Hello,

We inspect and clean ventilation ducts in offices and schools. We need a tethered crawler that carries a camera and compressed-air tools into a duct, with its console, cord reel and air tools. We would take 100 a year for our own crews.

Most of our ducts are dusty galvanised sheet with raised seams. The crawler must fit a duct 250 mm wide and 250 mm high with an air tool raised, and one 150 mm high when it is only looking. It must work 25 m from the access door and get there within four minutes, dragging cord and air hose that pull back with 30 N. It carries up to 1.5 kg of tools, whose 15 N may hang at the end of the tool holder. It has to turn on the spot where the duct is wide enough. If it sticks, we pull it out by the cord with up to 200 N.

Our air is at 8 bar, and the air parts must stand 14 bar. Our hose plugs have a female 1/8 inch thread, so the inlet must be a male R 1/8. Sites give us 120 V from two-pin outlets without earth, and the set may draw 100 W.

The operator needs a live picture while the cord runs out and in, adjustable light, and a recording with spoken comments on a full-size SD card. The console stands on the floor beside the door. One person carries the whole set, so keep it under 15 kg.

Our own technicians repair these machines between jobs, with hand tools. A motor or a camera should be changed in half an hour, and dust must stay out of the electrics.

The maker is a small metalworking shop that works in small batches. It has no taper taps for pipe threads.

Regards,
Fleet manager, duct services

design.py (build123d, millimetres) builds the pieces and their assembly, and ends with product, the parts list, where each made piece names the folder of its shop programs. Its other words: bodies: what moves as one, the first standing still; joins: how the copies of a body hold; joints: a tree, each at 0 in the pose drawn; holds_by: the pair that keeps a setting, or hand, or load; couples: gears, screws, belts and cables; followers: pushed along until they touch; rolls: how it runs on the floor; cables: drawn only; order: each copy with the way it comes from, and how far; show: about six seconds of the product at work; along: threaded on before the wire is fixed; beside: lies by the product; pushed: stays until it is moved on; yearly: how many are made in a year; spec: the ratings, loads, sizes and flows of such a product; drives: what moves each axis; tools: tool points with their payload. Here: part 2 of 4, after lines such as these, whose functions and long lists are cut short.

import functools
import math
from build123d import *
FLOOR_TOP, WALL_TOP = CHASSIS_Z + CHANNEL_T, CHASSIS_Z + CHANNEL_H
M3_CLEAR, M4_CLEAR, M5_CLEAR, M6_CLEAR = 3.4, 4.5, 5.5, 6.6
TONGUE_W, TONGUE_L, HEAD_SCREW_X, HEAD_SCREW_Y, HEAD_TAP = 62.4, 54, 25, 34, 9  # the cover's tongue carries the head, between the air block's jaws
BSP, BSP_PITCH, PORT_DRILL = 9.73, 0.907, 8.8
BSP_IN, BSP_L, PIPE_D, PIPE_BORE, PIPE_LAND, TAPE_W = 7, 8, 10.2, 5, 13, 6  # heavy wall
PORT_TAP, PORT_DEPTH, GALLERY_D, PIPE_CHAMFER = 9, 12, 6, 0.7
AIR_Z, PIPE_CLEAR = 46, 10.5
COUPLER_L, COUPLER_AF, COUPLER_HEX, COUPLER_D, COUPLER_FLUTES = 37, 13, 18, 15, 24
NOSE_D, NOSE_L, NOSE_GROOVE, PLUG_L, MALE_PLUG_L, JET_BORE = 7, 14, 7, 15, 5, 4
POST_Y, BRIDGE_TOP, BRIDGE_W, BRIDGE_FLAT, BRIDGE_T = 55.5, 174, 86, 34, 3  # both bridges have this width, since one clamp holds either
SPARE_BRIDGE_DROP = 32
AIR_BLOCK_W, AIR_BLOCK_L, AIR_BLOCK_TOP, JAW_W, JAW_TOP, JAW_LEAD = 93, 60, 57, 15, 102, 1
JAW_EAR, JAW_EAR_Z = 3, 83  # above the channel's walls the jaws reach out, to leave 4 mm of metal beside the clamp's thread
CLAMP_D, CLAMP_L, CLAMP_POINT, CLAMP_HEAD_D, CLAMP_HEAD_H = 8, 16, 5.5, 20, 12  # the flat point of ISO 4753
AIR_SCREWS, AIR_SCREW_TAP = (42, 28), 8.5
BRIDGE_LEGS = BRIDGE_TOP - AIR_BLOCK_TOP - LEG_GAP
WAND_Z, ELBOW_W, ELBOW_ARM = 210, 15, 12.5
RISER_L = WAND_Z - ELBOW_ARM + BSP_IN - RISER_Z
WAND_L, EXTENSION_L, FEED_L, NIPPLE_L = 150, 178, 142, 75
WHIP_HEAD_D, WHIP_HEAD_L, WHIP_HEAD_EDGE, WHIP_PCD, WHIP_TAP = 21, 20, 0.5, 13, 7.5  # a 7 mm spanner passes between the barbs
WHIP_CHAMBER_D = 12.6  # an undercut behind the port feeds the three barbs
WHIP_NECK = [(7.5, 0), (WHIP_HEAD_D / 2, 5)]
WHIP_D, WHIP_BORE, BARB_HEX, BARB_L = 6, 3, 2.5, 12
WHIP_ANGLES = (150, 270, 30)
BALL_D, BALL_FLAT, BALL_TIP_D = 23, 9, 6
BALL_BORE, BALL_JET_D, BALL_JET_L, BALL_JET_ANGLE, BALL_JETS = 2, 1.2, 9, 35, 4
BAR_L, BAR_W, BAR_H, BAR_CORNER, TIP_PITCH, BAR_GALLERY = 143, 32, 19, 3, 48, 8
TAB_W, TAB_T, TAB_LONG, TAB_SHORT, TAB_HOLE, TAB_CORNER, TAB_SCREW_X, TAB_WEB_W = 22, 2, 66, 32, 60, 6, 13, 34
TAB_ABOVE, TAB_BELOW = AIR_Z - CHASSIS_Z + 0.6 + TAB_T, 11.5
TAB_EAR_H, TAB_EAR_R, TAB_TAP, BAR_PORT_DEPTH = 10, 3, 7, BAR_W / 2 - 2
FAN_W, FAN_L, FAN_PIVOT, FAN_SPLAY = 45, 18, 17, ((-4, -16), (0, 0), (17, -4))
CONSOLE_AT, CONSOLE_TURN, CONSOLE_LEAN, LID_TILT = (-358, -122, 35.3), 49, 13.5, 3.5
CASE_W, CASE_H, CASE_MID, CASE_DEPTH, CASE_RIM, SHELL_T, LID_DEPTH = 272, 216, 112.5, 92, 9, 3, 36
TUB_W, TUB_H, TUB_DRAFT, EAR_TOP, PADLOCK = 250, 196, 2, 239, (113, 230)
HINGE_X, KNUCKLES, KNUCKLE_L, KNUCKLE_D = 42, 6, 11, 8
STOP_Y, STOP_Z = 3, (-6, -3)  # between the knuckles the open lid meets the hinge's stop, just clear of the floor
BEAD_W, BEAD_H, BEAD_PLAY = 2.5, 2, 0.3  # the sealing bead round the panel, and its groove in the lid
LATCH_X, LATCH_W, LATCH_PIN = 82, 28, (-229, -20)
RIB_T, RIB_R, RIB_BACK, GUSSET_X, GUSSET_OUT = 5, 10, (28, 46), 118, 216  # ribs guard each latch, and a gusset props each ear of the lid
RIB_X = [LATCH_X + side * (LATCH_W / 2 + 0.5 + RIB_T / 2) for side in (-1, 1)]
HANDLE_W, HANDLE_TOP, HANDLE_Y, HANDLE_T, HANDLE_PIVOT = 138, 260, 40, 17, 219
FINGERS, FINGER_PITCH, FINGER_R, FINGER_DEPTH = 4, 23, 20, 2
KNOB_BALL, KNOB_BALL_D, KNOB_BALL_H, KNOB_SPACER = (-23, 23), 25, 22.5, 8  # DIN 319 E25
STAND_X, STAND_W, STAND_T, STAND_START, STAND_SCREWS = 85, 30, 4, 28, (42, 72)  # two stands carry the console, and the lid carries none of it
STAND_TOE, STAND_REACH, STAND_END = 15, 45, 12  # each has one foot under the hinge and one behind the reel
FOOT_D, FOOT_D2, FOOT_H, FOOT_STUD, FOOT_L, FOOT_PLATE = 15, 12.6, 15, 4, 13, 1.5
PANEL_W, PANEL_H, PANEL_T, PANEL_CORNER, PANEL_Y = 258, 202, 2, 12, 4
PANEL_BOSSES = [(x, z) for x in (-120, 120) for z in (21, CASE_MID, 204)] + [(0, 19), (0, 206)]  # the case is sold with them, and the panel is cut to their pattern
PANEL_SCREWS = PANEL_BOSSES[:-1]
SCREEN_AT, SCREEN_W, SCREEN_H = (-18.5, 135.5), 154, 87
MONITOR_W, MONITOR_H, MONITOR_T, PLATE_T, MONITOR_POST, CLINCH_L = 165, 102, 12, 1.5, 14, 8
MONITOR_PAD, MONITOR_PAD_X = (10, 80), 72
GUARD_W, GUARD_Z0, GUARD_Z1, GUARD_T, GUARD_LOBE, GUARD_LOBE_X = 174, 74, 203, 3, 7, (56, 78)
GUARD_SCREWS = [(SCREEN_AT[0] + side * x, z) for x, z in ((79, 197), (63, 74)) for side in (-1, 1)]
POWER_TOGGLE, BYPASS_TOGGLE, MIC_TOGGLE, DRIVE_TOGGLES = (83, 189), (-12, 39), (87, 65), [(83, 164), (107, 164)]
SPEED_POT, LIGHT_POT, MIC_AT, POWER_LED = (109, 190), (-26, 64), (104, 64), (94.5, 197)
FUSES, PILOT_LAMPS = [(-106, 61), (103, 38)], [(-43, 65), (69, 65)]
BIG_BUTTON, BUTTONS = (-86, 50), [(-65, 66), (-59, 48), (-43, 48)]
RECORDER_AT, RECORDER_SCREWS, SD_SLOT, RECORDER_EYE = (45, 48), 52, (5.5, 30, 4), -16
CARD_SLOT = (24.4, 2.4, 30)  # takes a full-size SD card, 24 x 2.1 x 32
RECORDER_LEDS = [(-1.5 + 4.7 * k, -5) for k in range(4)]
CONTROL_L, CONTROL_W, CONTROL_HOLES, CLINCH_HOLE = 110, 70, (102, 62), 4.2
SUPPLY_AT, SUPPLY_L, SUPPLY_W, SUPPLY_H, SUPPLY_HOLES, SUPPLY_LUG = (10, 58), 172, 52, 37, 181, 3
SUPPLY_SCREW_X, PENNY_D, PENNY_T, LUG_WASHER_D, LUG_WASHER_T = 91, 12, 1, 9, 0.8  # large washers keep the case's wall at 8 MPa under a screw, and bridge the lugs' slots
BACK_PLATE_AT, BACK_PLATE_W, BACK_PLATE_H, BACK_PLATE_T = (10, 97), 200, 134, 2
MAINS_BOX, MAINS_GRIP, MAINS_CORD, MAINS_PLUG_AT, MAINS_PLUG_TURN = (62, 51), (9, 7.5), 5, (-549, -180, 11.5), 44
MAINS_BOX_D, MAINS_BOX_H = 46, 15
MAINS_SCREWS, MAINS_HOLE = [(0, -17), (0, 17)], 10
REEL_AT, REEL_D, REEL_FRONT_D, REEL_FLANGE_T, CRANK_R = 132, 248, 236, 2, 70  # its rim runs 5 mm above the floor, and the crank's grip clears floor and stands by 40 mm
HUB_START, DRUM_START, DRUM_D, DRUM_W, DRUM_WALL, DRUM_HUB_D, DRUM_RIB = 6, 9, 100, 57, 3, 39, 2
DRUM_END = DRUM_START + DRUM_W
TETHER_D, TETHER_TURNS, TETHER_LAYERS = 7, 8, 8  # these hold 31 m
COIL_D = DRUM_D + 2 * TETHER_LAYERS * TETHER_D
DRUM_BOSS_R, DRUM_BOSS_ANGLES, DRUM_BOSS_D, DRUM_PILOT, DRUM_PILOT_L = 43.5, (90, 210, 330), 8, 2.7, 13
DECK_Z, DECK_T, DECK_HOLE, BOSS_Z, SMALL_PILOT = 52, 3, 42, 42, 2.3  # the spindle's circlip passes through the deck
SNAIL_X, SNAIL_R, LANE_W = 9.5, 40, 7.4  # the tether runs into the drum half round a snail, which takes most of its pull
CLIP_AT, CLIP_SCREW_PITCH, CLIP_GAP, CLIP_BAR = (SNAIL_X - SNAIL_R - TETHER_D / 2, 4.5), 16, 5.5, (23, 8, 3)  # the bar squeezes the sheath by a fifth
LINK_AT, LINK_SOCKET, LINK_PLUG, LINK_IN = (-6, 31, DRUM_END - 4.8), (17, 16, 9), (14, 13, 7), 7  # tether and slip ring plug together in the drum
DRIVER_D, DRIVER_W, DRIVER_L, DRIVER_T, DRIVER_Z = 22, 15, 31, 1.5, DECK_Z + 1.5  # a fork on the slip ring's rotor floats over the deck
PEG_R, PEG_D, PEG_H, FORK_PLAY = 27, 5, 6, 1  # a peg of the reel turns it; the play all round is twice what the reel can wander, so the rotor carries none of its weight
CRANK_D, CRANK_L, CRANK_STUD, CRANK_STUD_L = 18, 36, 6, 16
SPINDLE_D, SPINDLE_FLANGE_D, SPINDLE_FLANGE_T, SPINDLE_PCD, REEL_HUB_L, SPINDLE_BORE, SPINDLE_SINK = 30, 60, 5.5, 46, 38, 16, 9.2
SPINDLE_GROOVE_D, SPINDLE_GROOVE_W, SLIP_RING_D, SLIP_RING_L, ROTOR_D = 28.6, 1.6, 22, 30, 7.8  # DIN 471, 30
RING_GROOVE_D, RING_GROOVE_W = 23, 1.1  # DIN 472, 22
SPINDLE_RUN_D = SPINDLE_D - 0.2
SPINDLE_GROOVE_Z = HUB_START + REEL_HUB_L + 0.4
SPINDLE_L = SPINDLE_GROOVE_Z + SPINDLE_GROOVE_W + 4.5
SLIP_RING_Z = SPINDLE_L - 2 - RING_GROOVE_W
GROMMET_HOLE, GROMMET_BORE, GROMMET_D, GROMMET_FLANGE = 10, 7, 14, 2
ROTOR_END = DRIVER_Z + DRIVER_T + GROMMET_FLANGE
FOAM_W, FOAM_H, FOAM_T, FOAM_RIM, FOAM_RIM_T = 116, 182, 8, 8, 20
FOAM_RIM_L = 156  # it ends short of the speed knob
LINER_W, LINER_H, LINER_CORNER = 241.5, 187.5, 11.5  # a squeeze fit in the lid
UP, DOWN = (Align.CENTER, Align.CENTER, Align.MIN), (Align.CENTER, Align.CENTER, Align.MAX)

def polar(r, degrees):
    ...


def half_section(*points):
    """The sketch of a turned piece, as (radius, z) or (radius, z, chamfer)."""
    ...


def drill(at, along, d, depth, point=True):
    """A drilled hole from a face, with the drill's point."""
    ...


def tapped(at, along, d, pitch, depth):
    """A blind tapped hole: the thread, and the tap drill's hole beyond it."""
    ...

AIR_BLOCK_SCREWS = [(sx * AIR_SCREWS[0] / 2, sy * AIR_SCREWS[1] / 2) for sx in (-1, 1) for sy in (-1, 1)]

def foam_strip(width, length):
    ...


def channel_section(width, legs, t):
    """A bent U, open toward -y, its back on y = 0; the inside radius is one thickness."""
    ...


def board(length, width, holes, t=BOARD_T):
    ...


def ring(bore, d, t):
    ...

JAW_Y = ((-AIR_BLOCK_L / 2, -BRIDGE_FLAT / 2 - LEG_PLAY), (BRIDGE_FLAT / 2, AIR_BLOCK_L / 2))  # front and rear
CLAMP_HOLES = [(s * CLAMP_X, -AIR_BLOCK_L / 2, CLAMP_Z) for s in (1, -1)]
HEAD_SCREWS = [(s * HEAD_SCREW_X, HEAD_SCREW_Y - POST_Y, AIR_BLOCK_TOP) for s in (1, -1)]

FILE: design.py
def port(at, along, depth=PORT_DEPTH):
    """A G 1/8 port."""
    return [drill(at, along, BSP, PORT_TAP, point=False), drill(at, along, PORT_DRILL, depth)]


def jaw_outlines():
    with BuildSketch(mode=Mode.PRIVATE) as jaws:
        for y0, y1 in JAW_Y:
            with Locations(*[(s * (AIR_BLOCK_W - JAW_W + JAW_EAR) / 2, (y0 + y1) / 2) for s in (-1, 1)]):
                Rectangle(JAW_W + JAW_EAR, y1 - y0)
    return jaws.sketch


def make_air_block():
    """A screw in each front jaw clamps a leg of the bridge against the rear jaw, so that the post's coupling carries air and no moment"""
    with BuildPart() as block:
        with Locations((0, 0, FLOOR_TOP)):
            Box(AIR_BLOCK_W, AIR_BLOCK_L, AIR_BLOCK_TOP - FLOOR_TOP, align=UP)
        extrude(Pos(0, 0, AIR_BLOCK_TOP) * jaw_outlines(), JAW_TOP - AIR_BLOCK_TOP, dir=(0, 0, 1))
        with Locations(*[(s * (AIR_BLOCK_W + JAW_EAR) / 2, 0, JAW_EAR_Z) for s in (-1, 1)]):
            Box(JAW_EAR, AIR_BLOCK_L, JAW_EAR_Z - AIR_BLOCK_TOP, align=DOWN, mode=Mode.SUBTRACT)
        chamfer(block.edges().group_by(Axis.Z)[-1], JAW_LEAD)
        add([drill(at, (0, 1, 0), CLAMP_D, CLAMP_L) for at in CLAMP_HOLES], mode=Mode.SUBTRACT)
        add([cut for x, y in AIR_BLOCK_SCREWS for cut in tapped((x, y, FLOOR_TOP), (0, 0, 1), 4, 0.7, AIR_SCREW_TAP)], mode=Mode.SUBTRACT)
        add([cut for at in HEAD_SCREWS for cut in tapped(at, (0, 0, -1), 4, 0.7, HEAD_TAP)], mode=Mode.SUBTRACT)
        add(drill((0, -AIR_BLOCK_L / 2, AIR_Z), (0, 1, 0), GALLERY_D, AIR_BLOCK_L), mode=Mode.SUBTRACT)
        add([cut for s in (-1, 1) for cut in port((0, s * AIR_BLOCK_L / 2, AIR_Z), (0, -s, 0))] + port((0, 0, AIR_BLOCK_TOP), (0, 0, -1)), mode=Mode.SUBTRACT)
    return block.part


def make_clamp_screw():
    with BuildPart() as part:
        revolve(half_section((0, -CLAMP_L), (CLAMP_D / 2, -CLAMP_L, (CLAMP_D - CLAMP_POINT) / 2), (CLAMP_D / 2, 0), (7, 0), (7, 4), (CLAMP_HEAD_D / 2, 4, 0.8), (CLAMP_HEAD_D / 2, CLAMP_HEAD_H, 1), (0, CLAMP_HEAD_H)), Axis.Z)
        with PolarLocations(CLAMP_HEAD_D / 2 + 0.3, 20):
            Cylinder(1, CLAMP_HEAD_H, align=UP, mode=Mode.SUBTRACT)
    return part.part


def pipe(length):
    end = [(PIPE_BORE / 2, 0), (BSP / 2 - PIPE_CHAMFER, 0), (BSP / 2, PIPE_CHAMFER), (BSP / 2, PIPE_LAND), (PIPE_D / 2, PIPE_LAND + 0.5)]
    with BuildPart() as part:
        revolve(half_section(*end, *[(r, length - z) for r, z in end[::-1]]), Axis.Z)
    return part.part


def make_feed_pipe():
    return pipe(FEED_L)


def make_riser():
    return pipe(RISER_L)


def make_wand():
    return pipe(WAND_L)


def make_extension_pipe():
    return pipe(EXTENSION_L)


def bridge(legs):
    with BuildPart() as part:
        extrude(Plane.XZ * channel_section(BRIDGE_W, (legs, legs), BRIDGE_T), BRIDGE_FLAT / 2, both=True)
        Hole(PIPE_CLEAR / 2)
    return part.part


def make_bridge():
    return bridge(BRIDGE_LEGS)


def make_spare_bridge():
    return bridge(BRIDGE_LEGS - SPARE_BRIDGE_DROP)


def make_whip_head():
    r = WHIP_HEAD_D / 2
    with BuildPart() as head:
        revolve(half_section((0, 0), *WHIP_NECK, (r, WHIP_HEAD_L, WHIP_HEAD_EDGE), (0, WHIP_HEAD_L)), Axis.Z)
        add(port((0, 0, 0), (0, 0, 1)), mode=Mode.SUBTRACT)
        with Locations((0, 0, PORT_TAP)):
            Cylinder(WHIP_CHAMBER_D / 2, PORT_DEPTH - PORT_TAP, align=UP, mode=Mode.SUBTRACT)
        add([cut for a in WHIP_ANGLES for cut in tapped((*polar(WHIP_PCD / 2, a), WHIP_HEAD_L), (0, 0, -1), 5, 0.8, WHIP_TAP)], mode=Mode.SUBTRACT)
    return head.part


BALL_TOP = math.sqrt(BALL_D**2 - BALL_TIP_D**2) / 2
BALL_JET_WAYS = [Vector(*polar(math.sin(math.radians(BALL_JET_ANGLE)), 360 * k / BALL_JETS), math.cos(math.radians(BALL_JET_ANGLE))) for k in range(BALL_JETS)]


def make_ball_nozzle():
    with BuildPart() as ball:
        Sphere(BALL_D / 2)
        split(bisect_by=Plane.XY.offset(-BALL_FLAT))
        split(bisect_by=Plane.XY.offset(BALL_TOP), keep=Keep.BOTTOM)
        add(port((0, 0, -BALL_FLAT), (0, 0, 1)), mode=Mode.SUBTRACT)
        Hole(BALL_BORE / 2)
        add([drill(way * (BALL_D / 2), -way, BALL_JET_D, BALL_JET_L) for way in BALL_JET_WAYS], mode=Mode.SUBTRACT)
    return ball.part


TIP_X = (-TIP_PITCH, 0, TIP_PITCH)


def make_broom_bar():
    with BuildPart() as bar:
        with BuildSketch(Plane.YZ):
            RectangleRounded(BAR_W, BAR_H, BAR_CORNER)
            Circle(BAR_GALLERY / 2, mode=Mode.SUBTRACT)
        extrude(amount=BAR_L / 2, both=True)
        add([cut for s in (-1, 1) for cut in port((s * BAR_L / 2, 0, 0), (-s, 0, 0))], mode=Mode.SUBTRACT)
        add([cut for x in TIP_X for cut in port((x, -BAR_W / 2, 0), (0, 1, 0), BAR_PORT_DEPTH)] + port((0, BAR_W / 2, 0), (0, -1, 0), BAR_PORT_DEPTH), mode=Mode.SUBTRACT)
        add([cut for s in (-1, 1) for cut in tapped((s * TAB_SCREW_X, BAR_W / 2, 0), (0, -1, 0), 3, 0.5, TAB_TAP)], mode=Mode.SUBTRACT)
    return bar.part


def make_broom_tab():
    """Its web lies on z = 0 about the plug, and its tongues point to -z; the long one, at +x, goes under the chassis."""
    with BuildPart() as tab:
        extrude(Plane.XZ * Pos((TAB_ABOVE - TAB_BELOW) / 2, 0) * channel_section(TAB_ABOVE + TAB_BELOW, (TAB_SHORT, TAB_LONG), TAB_T), TAB_W / 2, both=True)
        fillet([e for e in tab.edges().filter_by(Axis.X) if e.center().Z < -TAB_SHORT + 0.1], TAB_CORNER)
        with BuildSketch():
            RectangleRounded(TAB_EAR_H, TAB_WEB_W, TAB_EAR_R)
        extrude(amount=-TAB_T)
        Hole(PIPE_CLEAR / 2)
        with Locations(*[(0, s * TAB_SCREW_X) for s in (-1, 1)]):
            Hole(M3_CLEAR / 2)
        add(drill((TAB_ABOVE, 0, -TAB_HOLE), (-1, 0, 0), M5_CLEAR, TAB_T + 1), mode=Mode.SUBTRACT)
    return tab.part


# ---------------------------------------------------------------- bought air fittings
def hexagon(af, z0, z1):
    with BuildPart(mode=Mode.PRIVATE) as part:
        with BuildSketch(Plane.XY.offset(z0)):
            RegularPolygon(af / 2, 6, major_radius=False)
        extrude(amount=z1 - z0)
    return part.part


def make_coupler(male=False, plugged=False):
    """Its valve is shut until a plug opens it."""
    r, mouth, catch = COUPLER_D / 2, NOSE_D / 2 + 0.05, COUPLER_L - NOSE_GROOVE
    sleeve = [(r - 0.8, COUPLER_HEX), (r - 0.8, 21), (r, 21), (r, 25), (r - 0.8, 25), (r - 0.8, 28), (r, 28), (r, 32), (r - 1.5, 34), (r - 1.5, COUPLER_L, 0.5)]
    inside = [(mouth, COUPLER_L, 0.5), (mouth, catch + 0.9), (mouth - 0.45, catch + 0.4), (mouth - 0.45, catch - 0.6), (mouth, catch - 0.6), (mouth, COUPLER_L - NOSE_L - 0.2), (JET_BORE / 2, COUPLER_L - NOSE_L - 0.2)]
    rear = [(JET_BORE / 2, -BSP_IN), (BSP / 2, -BSP_IN, 0.7), (BSP / 2, 0)] if male else [(JET_BORE / 2, PORT_TAP), (BSP / 2, PORT_TAP), (BSP / 2, 0)]
    with BuildPart() as coupler:
        revolve(half_section(*rear, (COUPLER_AF / 2 - 0.3, 0), (COUPLER_AF / 2 - 0.3, COUPLER_HEX), *sleeve, *inside), Axis.Z)
        add(hexagon(COUPLER_AF, 0, COUPLER_HEX) - Cylinder(COUPLER_AF / 2 - 0.5, 2 * COUPLER_L, mode=Mode.PRIVATE))
        with Locations((0, 0, 21)), PolarLocations(r + 0.2, COUPLER_FLUTES):
            Box(0.7, 0.7, 13, rotation=(0, 0, 45), align=UP, mode=Mode.SUBTRACT)  # the sleeve's knurl
        if not plugged:
            with Locations((0, 0, COUPLER_HEX)):
                Cylinder(JET_BORE / 2, 4, align=UP)
    return coupler.part


def make_plug(end):
    """The shoulder is on z = 0 and the nose points to -z; the end at +z is a female thread, a male thread or a hose tail."""
    r, body = NOSE_D / 2, COUPLER_AF / 2 - 0.3
    nose = [(JET_BORE / 2, -NOSE_L), (r, -NOSE_L, 0.8), (r, -NOSE_GROOVE - 0.7), (r - 0.5, -NOSE_GROOVE - 0.7), (r - 0.5, -NOSE_GROOVE + 1), (r, -NOSE_GROOVE + 1.5), (r, 0), (r + 1.2, 0)]
    start, length, rest = {
        "female": (3, PLUG_L, [(BSP / 2, PLUG_L), (BSP / 2, PLUG_L - PORT_TAP), (JET_BORE / 2, PLUG_L - PORT_TAP)]),
        "male": (1, MALE_PLUG_L, [(BSP / 2, MALE_PLUG_L), (BSP / 2, MALE_PLUG_L + BSP_IN + 1, 0.7), (JET_BORE / 2, MALE_PLUG_L + BSP_IN + 1)]),
        "tail": (6, PLUG_L + 3, [(2.5, PLUG_L + 3), *[p for z in (6, 11, 16) for p in ((2.5, PLUG_L + z), (2.9, PLUG_L + z), (2.5, PLUG_L + z + 3))], (JET_BORE / 2 - 0.3, PLUG_L + 19)]),
    }[end]
    with BuildPart() as plug:
        revolve(half_section(*nose, (body, start), (body, length), *rest), Axis.Z)
        add(hexagon(COUPLER_AF, start, length) - Cylinder(body - 0.2, 4 * PLUG_L, mode=Mode.PRIVATE))
    return plug.part


def make_long_nipple():
    with BuildPart() as nipple:
        revolve(half_section((0, -BSP_IN), (BSP / 2, -BSP_IN, 0.7), (BSP / 2, NIPPLE_L + BSP_IN, 0.7), (0, NIPPLE_L + BSP_IN)), Axis.Z)
        add(hexagon(COUPLER_AF, 2, NIPPLE_L - 1))
        Hole(GALLERY_D / 2)
    return nipple.part


def make_elbow():
    """Its ports meet at the origin, and open toward -z and -y."""
    with BuildPart() as elbow:
        with Locations((0, ELBOW_W / 2, ELBOW_W / 2)):
            Box(ELBOW_W, ELBOW_W / 2 + ELBOW_ARM, ELBOW_W / 2 + ELBOW_ARM, align=(Align.CENTER, Align.MAX, Align.MAX))
        corners = elbow.edges().filter_by(Axis.X).sort_by(lambda e: e.center().Y + e.center().Z)
        chamfer([corners[0], corners[-1]], 4)
        fillet(elbow.edges(), 1.5)
        for way in (Vector(0, 0, 1), Vector(0, 1, 0)):
            add([drill(way * -ELBOW_ARM, way, BSP, BSP_IN + 0.3, point=False), drill(way * -ELBOW_ARM, way, GALLERY_D, ELBOW_ARM + 1)], mode=Mode.SUBTRACT)
    return elbow.part


def make_pipe_plug():
    with BuildPart() as plug:
        Cylinder(BSP / 2, BSP_IN, align=DOWN)
        add(hexagon(4.76, -4, 0), mode=Mode.SUBTRACT)
    return plug.part


def make_barb():
    with BuildPart() as barb:
        top = BARB_HEX + BARB_L
        revolve(half_section((1, -4.5), (2.5, -4.5, 0.4), (2.5, 1), (1.7, 1), *[p for z in (top - 9, top - 6) for p in ((1.7, z), (2, z))], (1.7, top - 3), (2, top - 3), (1.4, top), (1, top)), Axis.Z)
        add(hexagon(7, 0, BARB_HEX) - Cylinder(2, 20, mode=Mode.PRIVATE))
    return barb.part


def hose(d, bore, straight, path):
    """A hose that starts along +z from the origin, and runs on through the points of path."""
    with BuildPart() as part:
        with BuildLine():
            Spline((0, 0, straight), *map(tuple, path), tangents=[(0, 0, 1), (Vector(path[-1]) - Vector(path[-2])).normalized()], tangent_scalars=(1, 1))
        with BuildSketch(Plane.XY.offset(straight)):
            Circle(d / 2)
            Circle(bore / 2, mode=Mode.SUBTRACT)
        sweep()
        add(ring(bore, d, straight))
    return part.part


def make_tip_stem():
    with BuildPart() as stem:
        revolve(half_section((0, -BSP_IN), (BSP / 2, -BSP_IN, 0.7), (BSP / 2, 0), (6.5, 0), (6.5, 9, 1.5), (3.8, 11), (3.5, FAN_PIVOT - 1), (0, FAN_PIVOT - 1)), Axis.Z)
        with Locations((0, 0, FAN_PIVOT)):
            Sphere(4.5)
        Hole(JET_BORE / 2)
    return stem.part


def make_fan_tip():
    """It swivels on the stem's ball, at its origin, and blows along +z."""
    with BuildPart() as tip:
        for z, width, thick in ((-1, FAN_W - 8, 8), (3, FAN_W, 11), (9, FAN_W, 9), (FAN_L, FAN_W - 2, 3.5)):
            with BuildSketch(Plane.XY.offset(z)):
                SlotOverall(width, thick)
        loft(ruled=True)
        Sphere(5.8)
        split(bisect_by=Plane.XY.offset(-2))
        Sphere(4.5, mode=Mode.SUBTRACT)
        Cylinder(JET_BORE / 2, 8, align=UP, mode=Mode.SUBTRACT)
        with Locations((0, 0, 6)):
            Box(FAN_W - 8, 1, FAN_L, align=UP, mode=Mode.SUBTRACT)
    return tip.part


# ================================================================ console
def across(y):
    """A sketch plane of the console at depth y; its x and y are the console's x and z."""
    return Plane.XZ.offset(-y)


def tub(wall, start, rim, depth, plane):
    """The drafted shell of one half of the case, less wall all round; plane gives the sketch plane at a depth."""
    with BuildPart(mode=Mode.PRIVATE) as shell:
        for at in (start, depth - wall):
            draft = TUB_DRAFT * (at - rim) / (depth - rim)
            with BuildSketch(plane(at)):
                with Locations((0, CASE_MID)):
                    RectangleRounded(TUB_W - 2 * (wall + draft), TUB_H - 2 * (wall + draft), 16 - wall - draft)
        loft()
        fillet(shell.faces().sort_by(Axis(plane(0).origin, plane(0).z_dir))[0].edges(), 5 - wall)
    return shell.part


def rim_outline():
    """The flange of the case, with its padlock ears and the lug of the hasp."""
    with BuildSketch(mode=Mode.PRIVATE) as outline:
        with Locations((0, CASE_MID)):
            RectangleRounded(CASE_W, CASE_H, 18)
        for s in (-1, 1):
            Polygon(*[(s * x, z) for x, z in ((LATCH_X + LATCH_W / 2 + 0.5, 200), (CASE_W / 2, 200), (CASE_W / 2, EAR_TOP), (LATCH_X + LATCH_W / 2 + 0.5, EAR_TOP))][::s], align=None)
        fillet([v for v in outline.vertices().group_by(Axis.Y)[-1] if abs(v.X) > PADLOCK[0]], 17)
        with Locations((0, EAR_TOP - 2)):
            Rectangle(18, 20, align=(Align.CENTER, Align.MAX))
        with Locations(*[(s * PADLOCK[0], PADLOCK[1]) for s in (-1, 1)], (0, PADLOCK[1] - 1)):
            Circle(5, mode=Mode.SUBTRACT)
    return outline.sketch


def rod(x0, x1, y, z, d):
    with BuildPart(mode=Mode.PRIVATE) as part:
        with Locations(((x0 + x1) / 2, y, z)):
            Cylinder(d / 2, abs(x1 - x0), rotation=(0, 90, 0))
    return part.part


def slab(x0, x1, y0, y1, z0, z1):
    with BuildPart(mode=Mode.PRIVATE) as part:
        with Locations(((x0 + x1) / 2, (y0 + y1) / 2, (z0 + z1) / 2)):
            Box(abs(x1 - x0), abs(y1 - y0), abs(z1 - z0))
    return part.part


def rib(x, y0, y1, z0, z1):
    """A rib of the case, whose corner at y1, z1 is round."""
    with BuildPart(mode=Mode.PRIVATE) as part:
        with BuildSketch(Plane.YZ.offset(x)) as outline:
            with Locations(((y0 + y1) / 2, (z0 + z1) / 2)):
                Rectangle(abs(y1 - y0), abs(z1 - z0))
            fillet(outline.vertices().sort_by_distance((y1, z1, 0))[0], RIB_R)
        extrude(amount=RIB_T / 2, both=True)
    return part.part


def bead_outline(play=0):
    with BuildSketch(mode=Mode.PRIVATE) as outline:
        with Locations((0, CASE_MID)):
            for out, mode in ((0.5 + BEAD_W + play, Mode.ADD), (0.5 - play, Mode.SUBTRACT)):
                RectangleRounded(PANEL_W + 2 * out, PANEL_H + 2 * out, PANEL_CORNER + out, mode=mode)
    return outline.sketch


def knuckles(first):
    return [(s * (HINGE_X + KNUCKLE_L * k + 0.2), s * (HINGE_X + KNUCKLE_L * (k + 1) - 0.2)) for s in (-1, 1) for k in range(first, KNUCKLES, 2)]


CASE_TOP, CASE_SLOPE = CASE_MID + TUB_H / 2, TUB_DRAFT / (CASE_DEPTH - CASE_RIM)


def case_wall(out, x, y, z):
    """A place at depth y on the drafted wall that faces out; its z points out of the case, and its x toward the back."""
    out, back = Vector(out), Vector(0, 1, 0)
    return Location(Plane(Vector(x, y, z) - out * CASE_SLOPE * (y - CASE_RIM), x_dir=back - out * CASE_SLOPE, z_dir=out + back * CASE_SLOPE))


MAINS_SEAT, KNOB_SEAT = case_wall((-1, 0, 0), -TUB_W / 2, *MAINS_BOX), case_wall((0, 0, 1), *KNOB_BALL, CASE_TOP)
STAND_SEATS = [case_wall((0, 0, -1), s * STAND_X, 0, CASE_TOP - TUB_H) for s in (1, -1)]
SUPPLY_SCREWS = [(SUPPLY_AT[0] + s * SUPPLY_SCREW_X, SUPPLY_AT[1]) for s in (-1, 1)]
SPINDLE_SCREWS = [polar(SPINDLE_PCD / 2, 45 + 90 * k) for k in range(4)]
BACK_HOLES = [(x, z, M3_CLEAR) for x, z in SUPPLY_SCREWS] + [(x, REEL_AT + z, M4_CLEAR) for x, z in SPINDLE_SCREWS] + [(0, REEL_AT, SPINDLE_BORE)]
# The case is a stock one. Its supplier drills these holes, and those in its back, to order.
WALL_HOLES = [(MAINS_SEAT, MAINS_HOLE), *[(MAINS_SEAT * Pos(*p), M3_CLEAR) for p in MAINS_SCREWS], (KNOB_SEAT, M6_CLEAR), *[(seat * Pos(x, 0), M4_CLEAR) for seat in STAND_SEATS for x in STAND_SCREWS]]

def make_case_base():
    with BuildPart() as case:
        extrude(across(0) * rim_outline(), CASE_RIM, dir=(0, 1, 0))
        add(tub(0, CASE_RIM, CASE_RIM, CASE_DEPTH, across))
        for s in (-1, 1):
            add(slab(s * 50, s * (LATCH_X - LATCH_W / 2 - 0.5), 0, CASE_RIM + 6, CASE_TOP - 1, EAR_TOP - 6))  # latch keepers
            add(slab(s * 45, s * (HANDLE_W / 2 - 12.3), HANDLE_Y - 13, HANDLE_Y + 13, CASE_TOP - 2, HANDLE_PIVOT + 11))  # handle lugs
            add([rib(s * x, 0, back, CASE_TOP - 2, top) for x, back, top in zip(RIB_X, RIB_BACK, (EAR_TOP - 6, EAR_TOP))])
            add(rod(s * 50, s * (HANDLE_W / 2 - 3), HANDLE_Y, HANDLE_PIVOT, 5))
            add(rod(s * (HINGE_X + 1), s * (HINGE_X + KNUCKLES * KNUCKLE_L - 1), 0, 0, 3))
        for x0, x1 in knuckles(0):
            add([rod(x0, x1, 0, 0, KNUCKLE_D), slab(x0, x1, 0, KNUCKLE_D / 2, 0, 6)])
        add(slab(1 - HINGE_X, HINGE_X - 1, STOP_Y, CASE_RIM, STOP_Z[0] - 1, 5))  # the hinge's stop
        extrude(across(0) * bead_outline(), BEAD_H, dir=(0, -1, 0))
        fillet(case.edges().filter_by(lambda e: abs(e.center().Y + BEAD_H) < 1e-3 and e.center().Z > KNUCKLE_D), 0.8)
        add(tub(SHELL_T, PANEL_Y, CASE_RIM, CASE_DEPTH, across), mode=Mode.SUBTRACT)
        with BuildSketch(across(0)):
            with Locations((0, CASE_MID)):
                RectangleRounded(PANEL_W + 1, PANEL_H + 1, PANEL_CORNER + 0.5)
        extrude(amount=-PANEL_Y - PANEL_T, mode=Mode.SUBTRACT)
        with BuildSketch(across(PANEL_Y + PANEL_T)):
            with Locations(*PANEL_BOSSES):
                Circle(4.5)
        extrude(amount=-14)
        add([drill((x, PANEL_Y + PANEL_T, z), (0, 1, 0), SMALL_PILOT, 10) for x, z in PANEL_BOSSES], mode=Mode.SUBTRACT)
        add([drill((x, CASE_DEPTH, z), (0, -1, 0), d, SHELL_T + 1) for x, z, d in BACK_HOLES], mode=Mode.SUBTRACT)
        add([place * drill((0, 0, 0), (0, 0, -1), d, SHELL_T + 1) for place, d in WALL_HOLES], mode=Mode.SUBTRACT)
    return case.part


def make_case_lid():
    """Its hinge is the x axis; it reaches toward -y, and its rim lies on z = 0."""
    flat = lambda depth: Plane((0, 0, -depth), x_dir=(-1, 0, 0), z_dir=(0, 0, 1))
    with BuildPart() as lid:
        extrude(flat(0) * rim_outline(), 6, dir=(0, 0, -1))
        add(tub(0, 6, 6, LID_DEPTH, flat))
        with BuildSketch(flat(0)):
            with Locations((0, CASE_MID)):
                RectangleRounded(PANEL_W, PANEL_H, PANEL_CORNER + 3)
                RectangleRounded(PANEL_W - 4, PANEL_H - 4, PANEL_CORNER + 1, mode=Mode.SUBTRACT)
        extrude(amount=2.5)  # sealing tongue
        extrude(flat(0) * bead_outline(BEAD_PLAY), BEAD_H + BEAD_PLAY, dir=(0, 0, -1), mode=Mode.SUBTRACT)
        add(Rot(LID_TILT - CONSOLE_LEAN, 0, 0) * slab(2 - HINGE_X, HINGE_X - 2, -5.5, STOP_Y, *STOP_Z))  # it bears on the hinge's stop
        for s in (-1, 1):
            add(slab(s * 15, s * 54, -CASE_MID - CASE_H / 2 + 1, LATCH_PIN[0] + 2, -9, 7))
            add([rib(s * x, 3 - CASE_TOP, LATCH_PIN[0] - 4, -3, 4 - LID_DEPTH) for x in RIB_X])
            add(rib(s * GUSSET_X, 14 - CASE_TOP, -GUSSET_OUT, -3, 4 - LID_DEPTH))
            add(rod(s * (LATCH_X - LATCH_W / 2 - 1), s * (LATCH_X + LATCH_W / 2 + 1), *LATCH_PIN, 3))
        for x0, x1 in knuckles(1):
            add([rod(x0, x1, 0, 0, KNUCKLE_D), slab(x0, x1, -6, 0, -KNUCKLE_D / 2, 0)])
        add([rod(-CASE_W / 2, CASE_W / 2, 0, 0, 3.1), tub(SHELL_T, 0, 6, LID_DEPTH, flat)], mode=Mode.SUBTRACT)
    return lid.part


def make_latch():
    with BuildPart() as latch:
        with BuildSketch(Plane.YZ) as section:
            Polygon((0, -3), (0, 3), (-5, 6), (-5, 27), (5, 27), (5, 30), (-8, 30), (-8, -4), (-11, -12), (-8, -13), align=None)
            fillet(section.vertices().group_by(Axis.Y)[-1].sort_by(Axis.X)[0], 4)
            Circle(4.5)
            Circle(1.55, mode=Mode.SUBTRACT)
        extrude(amount=LATCH_W / 2, both=True)
        with BuildSketch(across(-8)):
            with BuildLine(mode=Mode.PRIVATE) as arc:
                ThreePointArc((-8, 14), (0, 11), (8, 14))
            SlotArc(arc.wire(), 1.2)
        extrude(amount=0.6)  # a ridge for the thumb
    return latch.part


def make_handle():
    w = HANDLE_W / 2
    right = [(w - 21, HANDLE_TOP - 17), (w - 12, HANDLE_TOP - 26), (w - 12, HANDLE_PIVOT - 6), (w, HANDLE_PIVOT - 6), (w, HANDLE_TOP - 23), (w - 18, HANDLE_TOP)]
    with BuildPart() as handle:
        with BuildSketch(across(HANDLE_Y)) as arch:
            Polygon(*right, *[(-x, z) for x, z in right[::-1]], align=None)
            fillet([v for v in arch.sketch_local.vertices() if v.Y > HANDLE_PIVOT], 9)
        extrude(amount=HANDLE_T / 2, both=True)
        fillet(handle.edges().group_by(Axis.Y)[0] + handle.edges().group_by(Axis.Y)[-1], 3)
        with Locations((0, HANDLE_Y - HANDLE_T / 2 - FINGER_R + FINGER_DEPTH, HANDLE_TOP - 11)), GridLocations(FINGER_PITCH, 1, FINGERS, 1):
            Sphere(FINGER_R, mode=Mode.SUBTRACT)  # hollows for the fingers
        add(rod(3 - w, w - 3, HANDLE_Y, HANDLE_PIVOT, 5.1), mode=Mode.SUBTRACT)
    return handle.part


def make_hasp():
    """A steel shield on the middle lug; its origin is the middle of the padlock's hole."""
    with BuildPart() as hasp:
        add([slab(-9, 9, -7, 9, 0, 1), slab(-9, 9, 8, 9, -6, 1)])
        Hole(5)
        for s in (-1, 1):
            add(Pos(s * 7.2, -2) * revolve(half_section((0, 1), (1.4, 1), (0.8, 1.6), (0, 1.7)), Axis.Z, mode=Mode.PRIVATE))  # rivets
    return hasp.part


def make_ball_knob():
    with BuildPart() as ball:
        with Locations((0, 0, KNOB_BALL_H - KNOB_BALL_D / 2)):
            Sphere(KNOB_BALL_D / 2)
        split(bisect_by=Plane.XY)
        Cylinder(3, 10.5, align=UP, mode=Mode.SUBTRACT)
    return ball.part


STAND_ANGLE = CONSOLE_LEAN - math.degrees(math.atan(CASE_SLOPE))  # beyond its bend a stand is level
STAND_HEIGHT = CONSOLE_AT[2] + STAND_SEATS[0].position.Z * math.cos(math.radians(CONSOLE_LEAN))
STAND_BEND = (STAND_HEIGHT + polar(STAND_T, STAND_ANGLE)[0] - 2 * STAND_T - FOOT_H) / math.sin(math.radians(STAND_ANGLE))
STAND_KNEE = Pos(STAND_BEND, 0, -STAND_T) * Rot(0, STAND_ANGLE, 0) * Pos(0, 0, STAND_T)
STAND_LEG = STAND_HEIGHT - polar(STAND_START, STAND_ANGLE)[1] - polar(2 * STAND_T, STAND_ANGLE)[0] - 2 * STAND_T - FOOT_H  # the front leg is plumb, and its toe level
STAND_HIP = Pos(STAND_START, 0, 2 * STAND_T) * Rot(0, 90 + STAND_ANGLE, 0) * Pos(0, 0, -2 * STAND_T)
STAND_ANKLE = STAND_HIP * Pos(-STAND_LEG, 0, -STAND_T) * Rot(0, -90, 0) * Pos(0, 0, STAND_T)
STAND_FEET = [STAND_KNEE * Pos(STAND_REACH, 0), STAND_ANKLE * Pos(-STAND_TOE, 0)]


def make_stand():
    """It lies on the case's wall at z = 0, reaches back past the reel to one rubber foot, and steps down at the front to another"""
    t = STAND_T
    with BuildPart() as stand:
        with BuildSketch(Plane.YZ) as sketch:
            Rectangle(STAND_W, t, align=(Align.CENTER, Align.MIN))
        section = sketch.sketch
        extrude(Pos(STAND_START, 0) * section, STAND_BEND - STAND_START)
        revolve(Pos(STAND_BEND, 0) * section, Axis((STAND_BEND, 0, -t), (0, 1, 0)), STAND_ANGLE)
        extrude(STAND_KNEE * section, STAND_REACH + STAND_END)
        revolve(Pos(STAND_START, 0) * section, Axis((STAND_START, 0, 2 * t), (0, 1, 0)), 90 + STAND_ANGLE)
        extrude(STAND_HIP * section, -STAND_LEG)
        revolve(STAND_ANKLE * section, Axis((STAND_ANKLE * Pos(0, 0, -t)).position, (0, 1, 0)), 90)
        extrude(STAND_ANKLE * section, -STAND_TOE - STAND_END)
        corners = stand.edges().filter_by(lambda e: abs(e.length - t) < 1e-6).sort_by(Axis.X)
        fillet(corners[:2] + corners[-2:], STAND_W / 4)
        with Locations(*[Pos(x, 0) for x in STAND_SCREWS], *STAND_FEET):
            Hole(M4_CLEAR / 2, t + 1)
    return stand.part


def make_foot():
    with BuildPart() as foot:
        Cone(FOOT_D2 / 2, FOOT_D / 2, FOOT_H, align=DOWN)
        fillet(foot.edges().group_by(Axis.Z)[0], 1)
        Cylinder(FOOT_D / 2 - 1, FOOT_PLATE, align=DOWN, mode=Mode.SUBTRACT)
    return foot.part


def make_foot_stud():
    with BuildPart() as stud:
        revolve(half_section((0, -FOOT_PLATE), (FOOT_D / 2 - 1, -FOOT_PLATE), (FOOT_D / 2 - 1, 0), (FOOT_STUD / 2, 0), (FOOT_STUD / 2, FOOT_L, 0.4), (0, FOOT_L)), Axis.Z)
    return stud.part


def make_back_plate():
    """Spreads the reel's load over the case's back, and the supply's heat"""
    with BuildPart() as plate:
        with BuildSketch():
            with Locations(BACK_PLATE_AT):
                RectangleRounded(BACK_PLATE_W, BACK_PLATE_H, 6)
            for x, y, d in BACK_HOLES:
                with Locations((x, y)):
                    Circle(d / 2, mode=Mode.SUBTRACT)
        extrude(amount=BACK_PLATE_T)
    return plate.part


def panel_holes():
    """Each round hole of the panel, as (x, y, diameter)."""
    x0, y0 = RECORDER_AT
    groups = [(PANEL_SCREWS + GUARD_SCREWS + [(x0 + s * RECORDER_SCREWS / 2, y0) for s in (-1, 1)], M3_CLEAR), ([POWER_TOGGLE, BYPASS_TOGGLE, MIC_TOGGLE, *DRIVE_TOGGLES], 6.3), ([SPEED_POT, LIGHT_POT], 7.3),
              (BUTTONS + PILOT_LAMPS, 8.3), (FUSES + [BIG_BUTTON, MIC_AT], 12.3), ([POWER_LED], 3.1), ([(x0 + RECORDER_EYE, y0)], 5), ([(x0 + x, y0 + y) for x, y in RECORDER_LEDS], 2.7)]
    return [(*p, d) for places, d in groups for p in places]


def make_panel():
    with BuildPart() as panel:
        with BuildSketch():
            with Locations((0, CASE_MID)):
                RectangleRounded(PANEL_W, PANEL_H, PANEL_CORNER)
            with Locations(SCREEN_AT):
                RectangleRounded(SCREEN_W, SCREEN_H, 1, mode=Mode.SUBTRACT)
            with Locations((RECORDER_AT[0] + SD_SLOT[0], RECORDER_AT[1])):
                RectangleRounded(*SD_SLOT[1:], 0.8, mode=Mode.SUBTRACT)
            for x, y, d in panel_holes():
                with Locations((x, y)):
                    Circle(d / 2, mode=Mode.SUBTRACT)
        extrude(amount=PANEL_T)
    return panel.part


def make_screen_guard():
    low, (inner, outer) = GUARD_Z0 - GUARD_LOBE, GUARD_LOBE_X
    right = [(inner - GUARD_LOBE, GUARD_Z0), (inner, low), (outer, low), (GUARD_W / 2, low + GUARD_W / 2 - outer), (GUARD_W / 2, GUARD_Z1)]
    with BuildPart() as guard:
        with BuildSketch() as outline:
            with Locations((SCREEN_AT[0], 0)):
                Polygon(*right, *[(-x, y) for x, y in right[::-1]], align=None)
            fillet(outline.vertices(), 3)
            with Locations(*GUARD_SCREWS):
                Circle(M3_CLEAR / 2, mode=Mode.SUBTRACT)
        extrude(amount=GUARD_T)
    return guard.part


CONTROL_POSTS = [(sx * CONTROL_HOLES[0] / 2, sy * CONTROL_HOLES[1] / 2) for sx in (-1, 1) for sy in (-1, 1)]


def make_monitor_plate():
    """Clamps the monitor to the panel and carries the control board"""
    with BuildPart() as plate:
        with BuildSketch():
            with Locations(SCREEN_AT):
                RectangleRounded(MONITOR_W + 5, MONITOR_H - 6, 3)
                with Locations(*CONTROL_POSTS):
                    Circle(CLINCH_HOLE / 2, mode=Mode.SUBTRACT)
            for x, y in GUARD_SCREWS:
                SlotCenterPoint((x, y + math.copysign(10, SCREEN_AT[1] - y)), (x, y), 12)
            with Locations(*GUARD_SCREWS):
                Circle(M3_CLEAR / 2, mode=Mode.SUBTRACT)
        extrude(amount=PLATE_T)
    return plate.part


def make_monitor_pad():
    return foam_strip(*MONITOR_PAD)


def make_control_board():
    return board(CONTROL_L, CONTROL_W, CONTROL_POSTS)


def make_spindle():
    r = SPINDLE_RUN_D / 2
    with BuildPart() as spindle:
        revolve(half_section((SPINDLE_BORE / 2, 0), (SPINDLE_FLANGE_D / 2, 0), (SPINDLE_FLANGE_D / 2, SPINDLE_FLANGE_T, 0.5), (r, SPINDLE_FLANGE_T), (r, SPINDLE_GROOVE_Z), (SPINDLE_GROOVE_D / 2, SPINDLE_GROOVE_Z),
                             (SPINDLE_GROOVE_D / 2, SPINDLE_GROOVE_Z + SPINDLE_GROOVE_W), (r, SPINDLE_GROOVE_Z + SPINDLE_GROOVE_W), (r, SPINDLE_L, 0.8), (SLIP_RING_D / 2, SPINDLE_L, 0.5),
                             (SLIP_RING_D / 2, SLIP_RING_Z + RING_GROOVE_W), (RING_GROOVE_D / 2, SLIP_RING_Z + RING_GROOVE_W), (RING_GROOVE_D / 2, SLIP_RING_Z), (SLIP_RING_D / 2, SLIP_RING_Z),
                             (SLIP_RING_D / 2, SLIP_RING_Z - SLIP_RING_L), (SPINDLE_BORE / 2, SLIP_RING_Z - SLIP_RING_L)), Axis.Z)
        with Locations(*[(x, y, SPINDLE_FLANGE_T) for x, y in SPINDLE_SCREWS]):
            CounterSinkHole(M4_CLEAR / 2, SPINDLE_SINK / 2, counter_sink_angle=90)
    return spindle.part


FLANGE_SCREWS = [polar(DRUM_BOSS_R, a) for a in DRUM_BOSS_ANGLES]
CLIP_SCREWS = [(CLIP_AT[0] + s * CLIP_SCREW_PITCH / 2, CLIP_AT[1]) for s in (-1, 1)]
SOCKET_AT = (LINK_AT[0] + LINK_PLUG[0] - LINK_IN + LINK_SOCKET[0] / 2, *LINK_AT[1:])


def make_reel():
    """Hub and drum. Under the outer flange a deck carries the tether's snail and clamp, and its plug"""
    inside, lane = DRUM_D / 2 - DRUM_WALL, DRUM_END - LANE_W
    length, width, height = LINK_SOCKET
    with BuildPart() as reel:
        with BuildSketch(Plane.XY.offset(DRUM_START)):
            with PolarLocations(0, 3, DRUM_BOSS_ANGLES[0], 180):
                Rectangle(2 * inside + 1, DRUM_RIB)
        extrude(amount=DECK_Z - DRUM_START)
        revolve(half_section((0, DECK_Z - DECK_T), (inside, DECK_Z - DECK_T), (inside, DRUM_START), (DRUM_D / 2, DRUM_START), (DRUM_D / 2, DRUM_END), (0, DRUM_END)), Axis.Z)
        revolve(half_section((0, HUB_START), (DRUM_HUB_D / 2, HUB_START, 0.5), (DRUM_HUB_D / 2, HUB_START + REEL_HUB_L), (0, HUB_START + REEL_HUB_L)), Axis.Z)
        with BuildSketch(Plane.XY.offset(DECK_Z)):
            Circle(inside)
            Rectangle(DRUM_D, DRUM_D, align=(Align.MIN, Align.MAX), mode=Mode.SUBTRACT)
        extrude(amount=DRUM_END - DECK_Z, mode=Mode.SUBTRACT)
        add(slab(0, DRUM_D, -DRUM_D, 0, lane, DRUM_END), mode=Mode.SUBTRACT)  # the tether comes in over this quarter of the drum
        with Locations((SNAIL_X, 0, DECK_Z)):
            Cylinder(SNAIL_R, DRUM_END - DECK_Z, 180, rotation=(0, 0, 180), align=None)
            Cylinder(SNAIL_R - DRUM_WALL, DRUM_END - DECK_Z, align=UP, mode=Mode.SUBTRACT)
        with Locations(*[(x, y, DRUM_START) for x, y in FLANGE_SCREWS]):
            Cylinder(DRUM_BOSS_D / 2, DRUM_W, align=UP)
        add(slab(-inside - 0.5, CLIP_AT[0] + CLIP_BAR[0] / 2, 0, 2 * CLIP_AT[1], BOSS_Z, DECK_Z + CLIP_GAP))  # saddle of the clamp
        with Locations((*CLIP_AT, DECK_Z)):
            Box(LANE_W, 2 * CLIP_AT[1], CLIP_GAP, align=UP, mode=Mode.SUBTRACT)
        with Locations((0, -PEG_R, DECK_Z)):  # peg for the rotor's fork
            Cylinder(PEG_D / 2, PEG_H, align=UP)
        with Locations((*SOCKET_AT[:2], DECK_Z)):  # cradle of the socket
            Box(length + 4, width + 4, DRUM_END - DECK_Z, align=UP)
        with Locations((*SOCKET_AT[:2], SOCKET_AT[2] - height / 2)):
            Box(length + 0.6, width + 0.6, 2 * height, align=UP, mode=Mode.SUBTRACT)
            Box(length + 4, LINK_PLUG[1] + 0.8, 2 * height, align=UP, mode=Mode.SUBTRACT)
        with Locations((0, 0, HUB_START + REEL_HUB_L)):
            Cylinder(DECK_HOLE / 2, DECK_Z - HUB_START - REEL_HUB_L, align=UP, mode=Mode.SUBTRACT)
        bore = SPINDLE_D / 2 + 0.2
        revolve(half_section((0, HUB_START), (bore + 0.8, HUB_START), (bore, HUB_START + 0.8), (bore, DECK_Z), (0, DECK_Z)), Axis.Z, mode=Mode.SUBTRACT)
        add([drill((x, y, z), (0, 0, into), DRUM_PILOT, DRUM_PILOT_L) for x, y in FLANGE_SCREWS for z, into in ((DRUM_START, 1), (DRUM_END, -1))], mode=Mode.SUBTRACT)
        add([drill((x, y, DECK_Z + CLIP_GAP), (0, 0, -1), SMALL_PILOT, DECK_Z + CLIP_GAP - BOSS_Z) for x, y in CLIP_SCREWS], mode=Mode.SUBTRACT)
    return reel.part


def reel_flange(d, hole_at, hole_d):
    with BuildPart() as flange:
        Cylinder(d / 2, REEL_FLANGE_T, align=UP)
        with Locations(*FLANGE_SCREWS):
            Hole(4 / 2)
        with Locations(hole_at):
            Hole(hole_d / 2)
    return flange.part


def make_inner_flange():
    return reel_flange(REEL_FRONT_D, (0, 0), DRUM_HUB_D + 0.6)


def make_outer_flange():
    return reel_flange(REEL_D, (0, -CRANK_R), CRANK_STUD)


def make_crank_handle():
    with BuildPart() as handle:  # its grip turns on its spindle as sold
        revolve(half_section((CRANK_STUD / 2, 0), (6, 0), (6, 4), (CRANK_D / 2 - 2, 4), (CRANK_D / 2, CRANK_L - 10), (CRANK_D / 2, CRANK_L, 2.5), (0, CRANK_L), (0, CRANK_STUD_L), (CRANK_STUD / 2, CRANK_STUD_L)), Axis.Z)
    return handle.part


def make_crank_stud():
    with BuildPart() as stud:
        revolve(half_section((0, 0), (CRANK_STUD / 2, 0), (CRANK_STUD / 2, CRANK_STUD_L, 0.6), (0, CRANK_STUD_L)), Axis.Z)
    return stud.part


def make_rotor_driver():
    with BuildPart() as driver:
        with BuildSketch() as outline:
            Circle(DRIVER_D / 2)
            Rectangle(DRIVER_W, DRIVER_L, align=(Align.CENTER, Align.MAX))
            SlotCenterPoint((0, -DRIVER_L), (0, FORK_PLAY - PEG_R), PEG_D + 2 * FORK_PLAY, mode=Mode.SUBTRACT)
            fillet(outline.vertices().group_by(Axis.Y)[0], 1.5)
        extrude(amount=DRIVER_T)
        Hole(GROMMET_HOLE / 2)
    return driver.part


def make_tether_clip():
    with BuildPart() as bar:
        with BuildSketch():
            SlotOverall(*CLIP_BAR[:2])
        extrude(amount=CLIP_BAR[2])
        with GridLocations(CLIP_SCREW_PITCH, 1, 2, 1):
            Hole(3.2 / 2)
    return bar.part


def make_link_socket():
    """Its origin is its middle, and the plug comes from -x."""
    with BuildPart() as socket:
        Box(*LINK_SOCKET)
        with Locations((-LINK_SOCKET[0] / 2, 0)):
            Box(2 * LINK_IN, *LINK_PLUG[1:], mode=Mode.SUBTRACT)
    return socket.part


def make_link_plug():
    with BuildPart() as plug:
        Box(*LINK_PLUG, align=(Align.MIN, Align.CENTER, Align.CENTER))
    return plug.part


def make_tether():
    """Thirty metres of cable, as wound."""
    pitch = DRUM_W / TETHER_TURNS
    with BuildPart() as coil:
        with BuildSketch(Plane.XZ):
            with Locations((DRUM_D / 2, 0)):
                Rectangle((COIL_D - DRUM_D - TETHER_D) / 2, DRUM_W, align=(Align.MIN, Align.MIN))
            with Locations(*[((COIL_D - TETHER_D) / 2, pitch * (k + 0.5)) for k in range(TETHER_TURNS)]):
                Circle(TETHER_D / 2)
        revolve(axis=Axis.Z)
    return coil.part


def make_lid_foam():
    with BuildPart() as foam:
        with BuildSketch():
            RectangleRounded(LINER_W, LINER_H, LINER_CORNER)
        extrude(amount=FOAM_T)
    return foam.part


def make_foam_rim():
    """It runs along the hinge and down the right side."""
    x, y = FOAM_W / 2, FOAM_H / 2
    with BuildPart() as foam:
        with BuildSketch() as outline:
            Polygon((-x, y), (-x, y - FOAM_RIM), (x - FOAM_RIM, y - FOAM_RIM), (x - FOAM_RIM, y - FOAM_RIM_L), (x, y - FOAM_RIM_L), (x, y), align=None)
            fillet(outline.vertices().sort_by_distance((x, y, 0))[0], 10)
            fillet(outline.vertices().sort_by_distance((x - FOAM_RIM, y - FOAM_RIM, 0))[0], 4)
        extrude(amount=FOAM_RIM_T)
    return foam.part


# ---------------------------------------------------------------- bought electrical parts; on the panel, z = 0 is its back
def make_monitor():
    with BuildPart() as monitor:
        Box(MONITOR_W, MONITOR_H, MONITOR_T, align=DOWN)
        Box(SCREEN_W - 0.8, SCREEN_H - 0.8, PANEL_T - 0.5, align=UP)
    return monitor.part


def make_recorder():
    with BuildPart() as recorder:
        with Locations((0, -2)):
            Box(60, 16, 42, align=DOWN)
        with Locations((SD_SLOT[0], 0, PANEL_T)):
            Box(SD_SLOT[1] - 1, SD_SLOT[2] - 0.5, PANEL_T, align=DOWN)
            Box(*CARD_SLOT, align=DOWN, mode=Mode.SUBTRACT)
        with Locations(*[(s * RECORDER_SCREWS / 2, 0) for s in (-1, 1)]):
            Hole(1.5, 7)
        add(make_recorder_lamps(), mode=Mode.SUBTRACT)
    return recorder.part


@functools.cache
def make_recorder_lamps():
    with BuildPart(mode=Mode.PRIVATE) as lamps:
        (x0, y), (x1, _) = RECORDER_LEDS[0], RECORDER_LEDS[-1]
        add(slab(x0 - 2, x1 + 2, y - 2, y + 2, -2, 0))
        with Locations(*RECORDER_LEDS):
            Cylinder(1.2, PANEL_T + 1.2, align=UP)
    return lamps.part


def make_remote():
    with BuildPart() as remote:
        with BuildSketch():
            RectangleRounded(40, 86, 5)
        extrude(amount=7)
        with Locations((0, 6, 7)), GridLocations(11, 12, 3, 5):
            Cylinder(3.5, 0.6, align=UP)
    return remote.part


def make_supply():
    with BuildPart() as supply:
        Box(SUPPLY_L, SUPPLY_W, SUPPLY_H, align=UP)
        fillet(supply.edges().group_by(Axis.Z)[-1], 2)
        Box(SUPPLY_HOLES + 9, 0.6 * SUPPLY_W, SUPPLY_LUG, align=UP)
        with BuildSketch(), Locations(*[(s * (SUPPLY_HOLES / 2 + 5), 0) for s in (-1, 1)]):
            SlotCenterToCenter(10, 4)
        extrude(amount=SUPPLY_LUG, mode=Mode.SUBTRACT)
    return supply.part


def make_mains_box():
    """Its open side lies on z = 0, and the cord leaves through the grip at +y."""
    with BuildPart() as box:
        Cylinder(MAINS_BOX_D / 2, MAINS_BOX_H, align=UP)
        fillet(box.edges().group_by(Axis.Z)[-1], 2)
        with Locations((0, 0, MAINS_BOX_H)), PolarLocations(MAINS_BOX_D / 2 - 6, 4, 45):
            Hole(1.75, 1.5)  # the sunk screws of its cap
        add(drill((MAINS_GRIP[0], 28, MAINS_GRIP[1]), (0, -1, 0), 10, 11, point=False))
        Box(32, 24, 12, align=UP, mode=Mode.SUBTRACT)
        add(slab(-8, 14, -6, 8, 4, 13))  # terminal block
        add([drill((MAINS_GRIP[0], 29, MAINS_GRIP[1]), (0, -1, 0), MAINS_CORD + 0.2, 18, point=False)] + [drill((x, y, 0), (0, 0, 1), SMALL_PILOT, 9) for x, y in MAINS_SCREWS], mode=Mode.SUBTRACT)
    return box.part


def make_mains_plug():
    with BuildPart() as plug:
        for z, width, thick in ((0, 23, 14), (4, 23, 14), (7, 17, 12), (20, 15, 11), (21, 9, 8.6), (35, 8, 7.6)):
            with BuildSketch(Plane.XY.offset(z)):
                RectangleRounded(width, thick, 3)
        loft(ruled=True)
    return plug.part


def make_mains_blade():
    with BuildPart() as blade:
        Box(1.52, 6.35, 16.7, align=DOWN)  # NEMA 1-15P
        add(rod(-1, 1, 0, -12, 3.2), mode=Mode.SUBTRACT)
    return blade.part


def make_toggle():
    with BuildPart() as toggle:
        Box(12.2, 13.2, 9.7, align=DOWN)
        revolve(half_section((0, 0), (3, 0), (3, 9, 0.4), (1.1, 9), (1.5, 19.5, 0.6), (0, 19.5)), Axis.Z)
        with Locations((0, 0, -9.7)), GridLocations(4.8, 4.7, 2, 3):
            Box(2, 0.8, 4.2, align=DOWN)
    return toggle.part


def make_potentiometer():
    with BuildPart() as pot:
        revolve(half_section((0, -8.5), (8.25, -8.5, 0.8), (8.25, 0), (3.5, 0), (3.5, 7), (3, 7), (3, 15, 0.5), (0, 15)), Axis.Z)
        with Locations((0, -9.5, -4)), GridLocations(5, 1, 3, 1):
            Box(2, 9, 0.5)
    return pot.part


def make_knob():
    with BuildPart() as knob:
        revolve(half_section((5, 0), (7.5, 0), (7.5, 13, 1), (0, 13), (0, 10.5), (2.985, 10.5), (2.985, 4.5, 0.4), (5, 4.5)), Axis.Z)
        with Locations((0, 0, 2)), PolarLocations(7.7, 18):
            Cylinder(0.6, 11, align=UP, mode=Mode.SUBTRACT)
    return knob.part


def panel_part(thread, depth, *head):
    """A round part that goes in from the front and takes a nut behind; head is its outline above the panel."""
    with BuildPart() as part:
        revolve(half_section((0, -depth), (thread / 2, -depth, 0.5), (thread / 2, PANEL_T), *[(p[0], PANEL_T + p[1], *p[2:]) for p in head]), Axis.Z)
    return part.part


def make_fuse_holder():
    return panel_part(12, 26, (8.5, 0), (8.5, 2.5, 0.6), (6.5, 2.5), (6.2, 9, 1), (0, 9))


def make_button(thread=8, d=13):
    return panel_part(thread, 12, (d / 2, 0), (d / 2, 0.8), (d / 3, 1.9), (d / 6, 2.4), (0, 2.5))


def make_pilot_lamp():
    return panel_part(8, 14, (4.8, 0), (4.8, 1.5, 0.6), (2.5, 1.5), (2.5, 4.5, 1.4), (0, 4.5))


def make_microphone():
    return panel_part(12, 12, (7.5, 0), (7.5, 2.5, 1), (3.5, 2.5), (3.5, 3.5), (2, 3.5), (2, 1.5), (0, 1.5))


def make_led():
    with BuildPart() as led:
        revolve(half_section((0, 0), (1.9, 0), (1.9, 1), (1.5, 1), (1.5, 5.1, 1), (0, 5.1)), Axis.Z)
        Box(3, 0.5, 4, align=DOWN)
    return led.part


def make_socket(thread, flange, flange_t, back, front, bore, pins):
    """GX panel socket: the flange bears on z = 0, and the plug comes from +z."""
    with BuildPart() as socket:
        revolve(half_section((0, -back), (thread / 2, -back), (thread / 2, -flange_t), (flange / 2, -flange_t), (flange / 2, 0), (thread / 2, 0), (thread / 2, front, 0.4), (bore / 2, front), (bore / 2, 1), (0, 1)), Axis.Z)
        with Locations((0, 0, -back)), PolarLocations(0.29 * bore, pins):
            Cylinder(0.5, 3.5, align=DOWN)
    return socket.part


def make_cable_plug(thread, sleeve, stop, length, cable):
    """GX cable plug with its screwed ring: its front end is z = 0."""
    ring_r, body = thread / 2 + 1.5, thread / 2 + 0.5
    with BuildPart() as plug:
        revolve(half_section((0, 0), (sleeve / 2, 0), (sleeve / 2, stop + 0.1), (thread / 2, stop + 0.1), (thread / 2, 3.7), (ring_r, 3.7), (ring_r, stop + 3.6, 0.5), (body, stop + 3.6), (body, length - 11),
                             (cable / 2 + 2, length - 8), (cable / 2 + 2, length), (cable / 2, length), (cable / 2, length - 12), (0, length - 12)), Axis.Z)
        add([slab(s * (cable / 2 + 1), s * body, -2.5, 2.5, length - 6, length - 1) for s in (-1, 1)])  # ears of the cable clamp
    return plug.part


def make_snap_bush(hole, panel, bore):
    """A strain relief or a blanking plug: its head bears on z = 0, and it snaps behind the panel."""
    r = hole / 2
    inside = [(bore / 2, 2.5), (bore / 2, -panel - 4)] if bore else [(0, 2.5), (0, 0), (r - 1.1, 0), (r - 1.1, -panel - 4)]
    with BuildPart() as bush:
        revolve(half_section((r - 0.5, -panel - 4), (r + 0.4, -panel - 0.05), (r - 0.05, -panel - 0.05), (r - 0.05, 0), (r + 1.5, 0), (r + 1.5, 2.5, 1), *inside), Axis.Z)
    return bush.part


def make_slip_ring():
    with BuildPart() as stator:
        Cylinder(SLIP_RING_D / 2 + 0.04, SLIP_RING_L, align=DOWN)
        Hole(ROTOR_D / 2 + 0.03, 10)
    return stator.part


def make_slip_ring_rotor():
    with BuildPart() as rotor:
        with Locations((0, 0, -9.9)):
            Cylinder(ROTOR_D / 2, 9.9 + ROTOR_END - SLIP_RING_Z, align=UP)
    return rotor.part
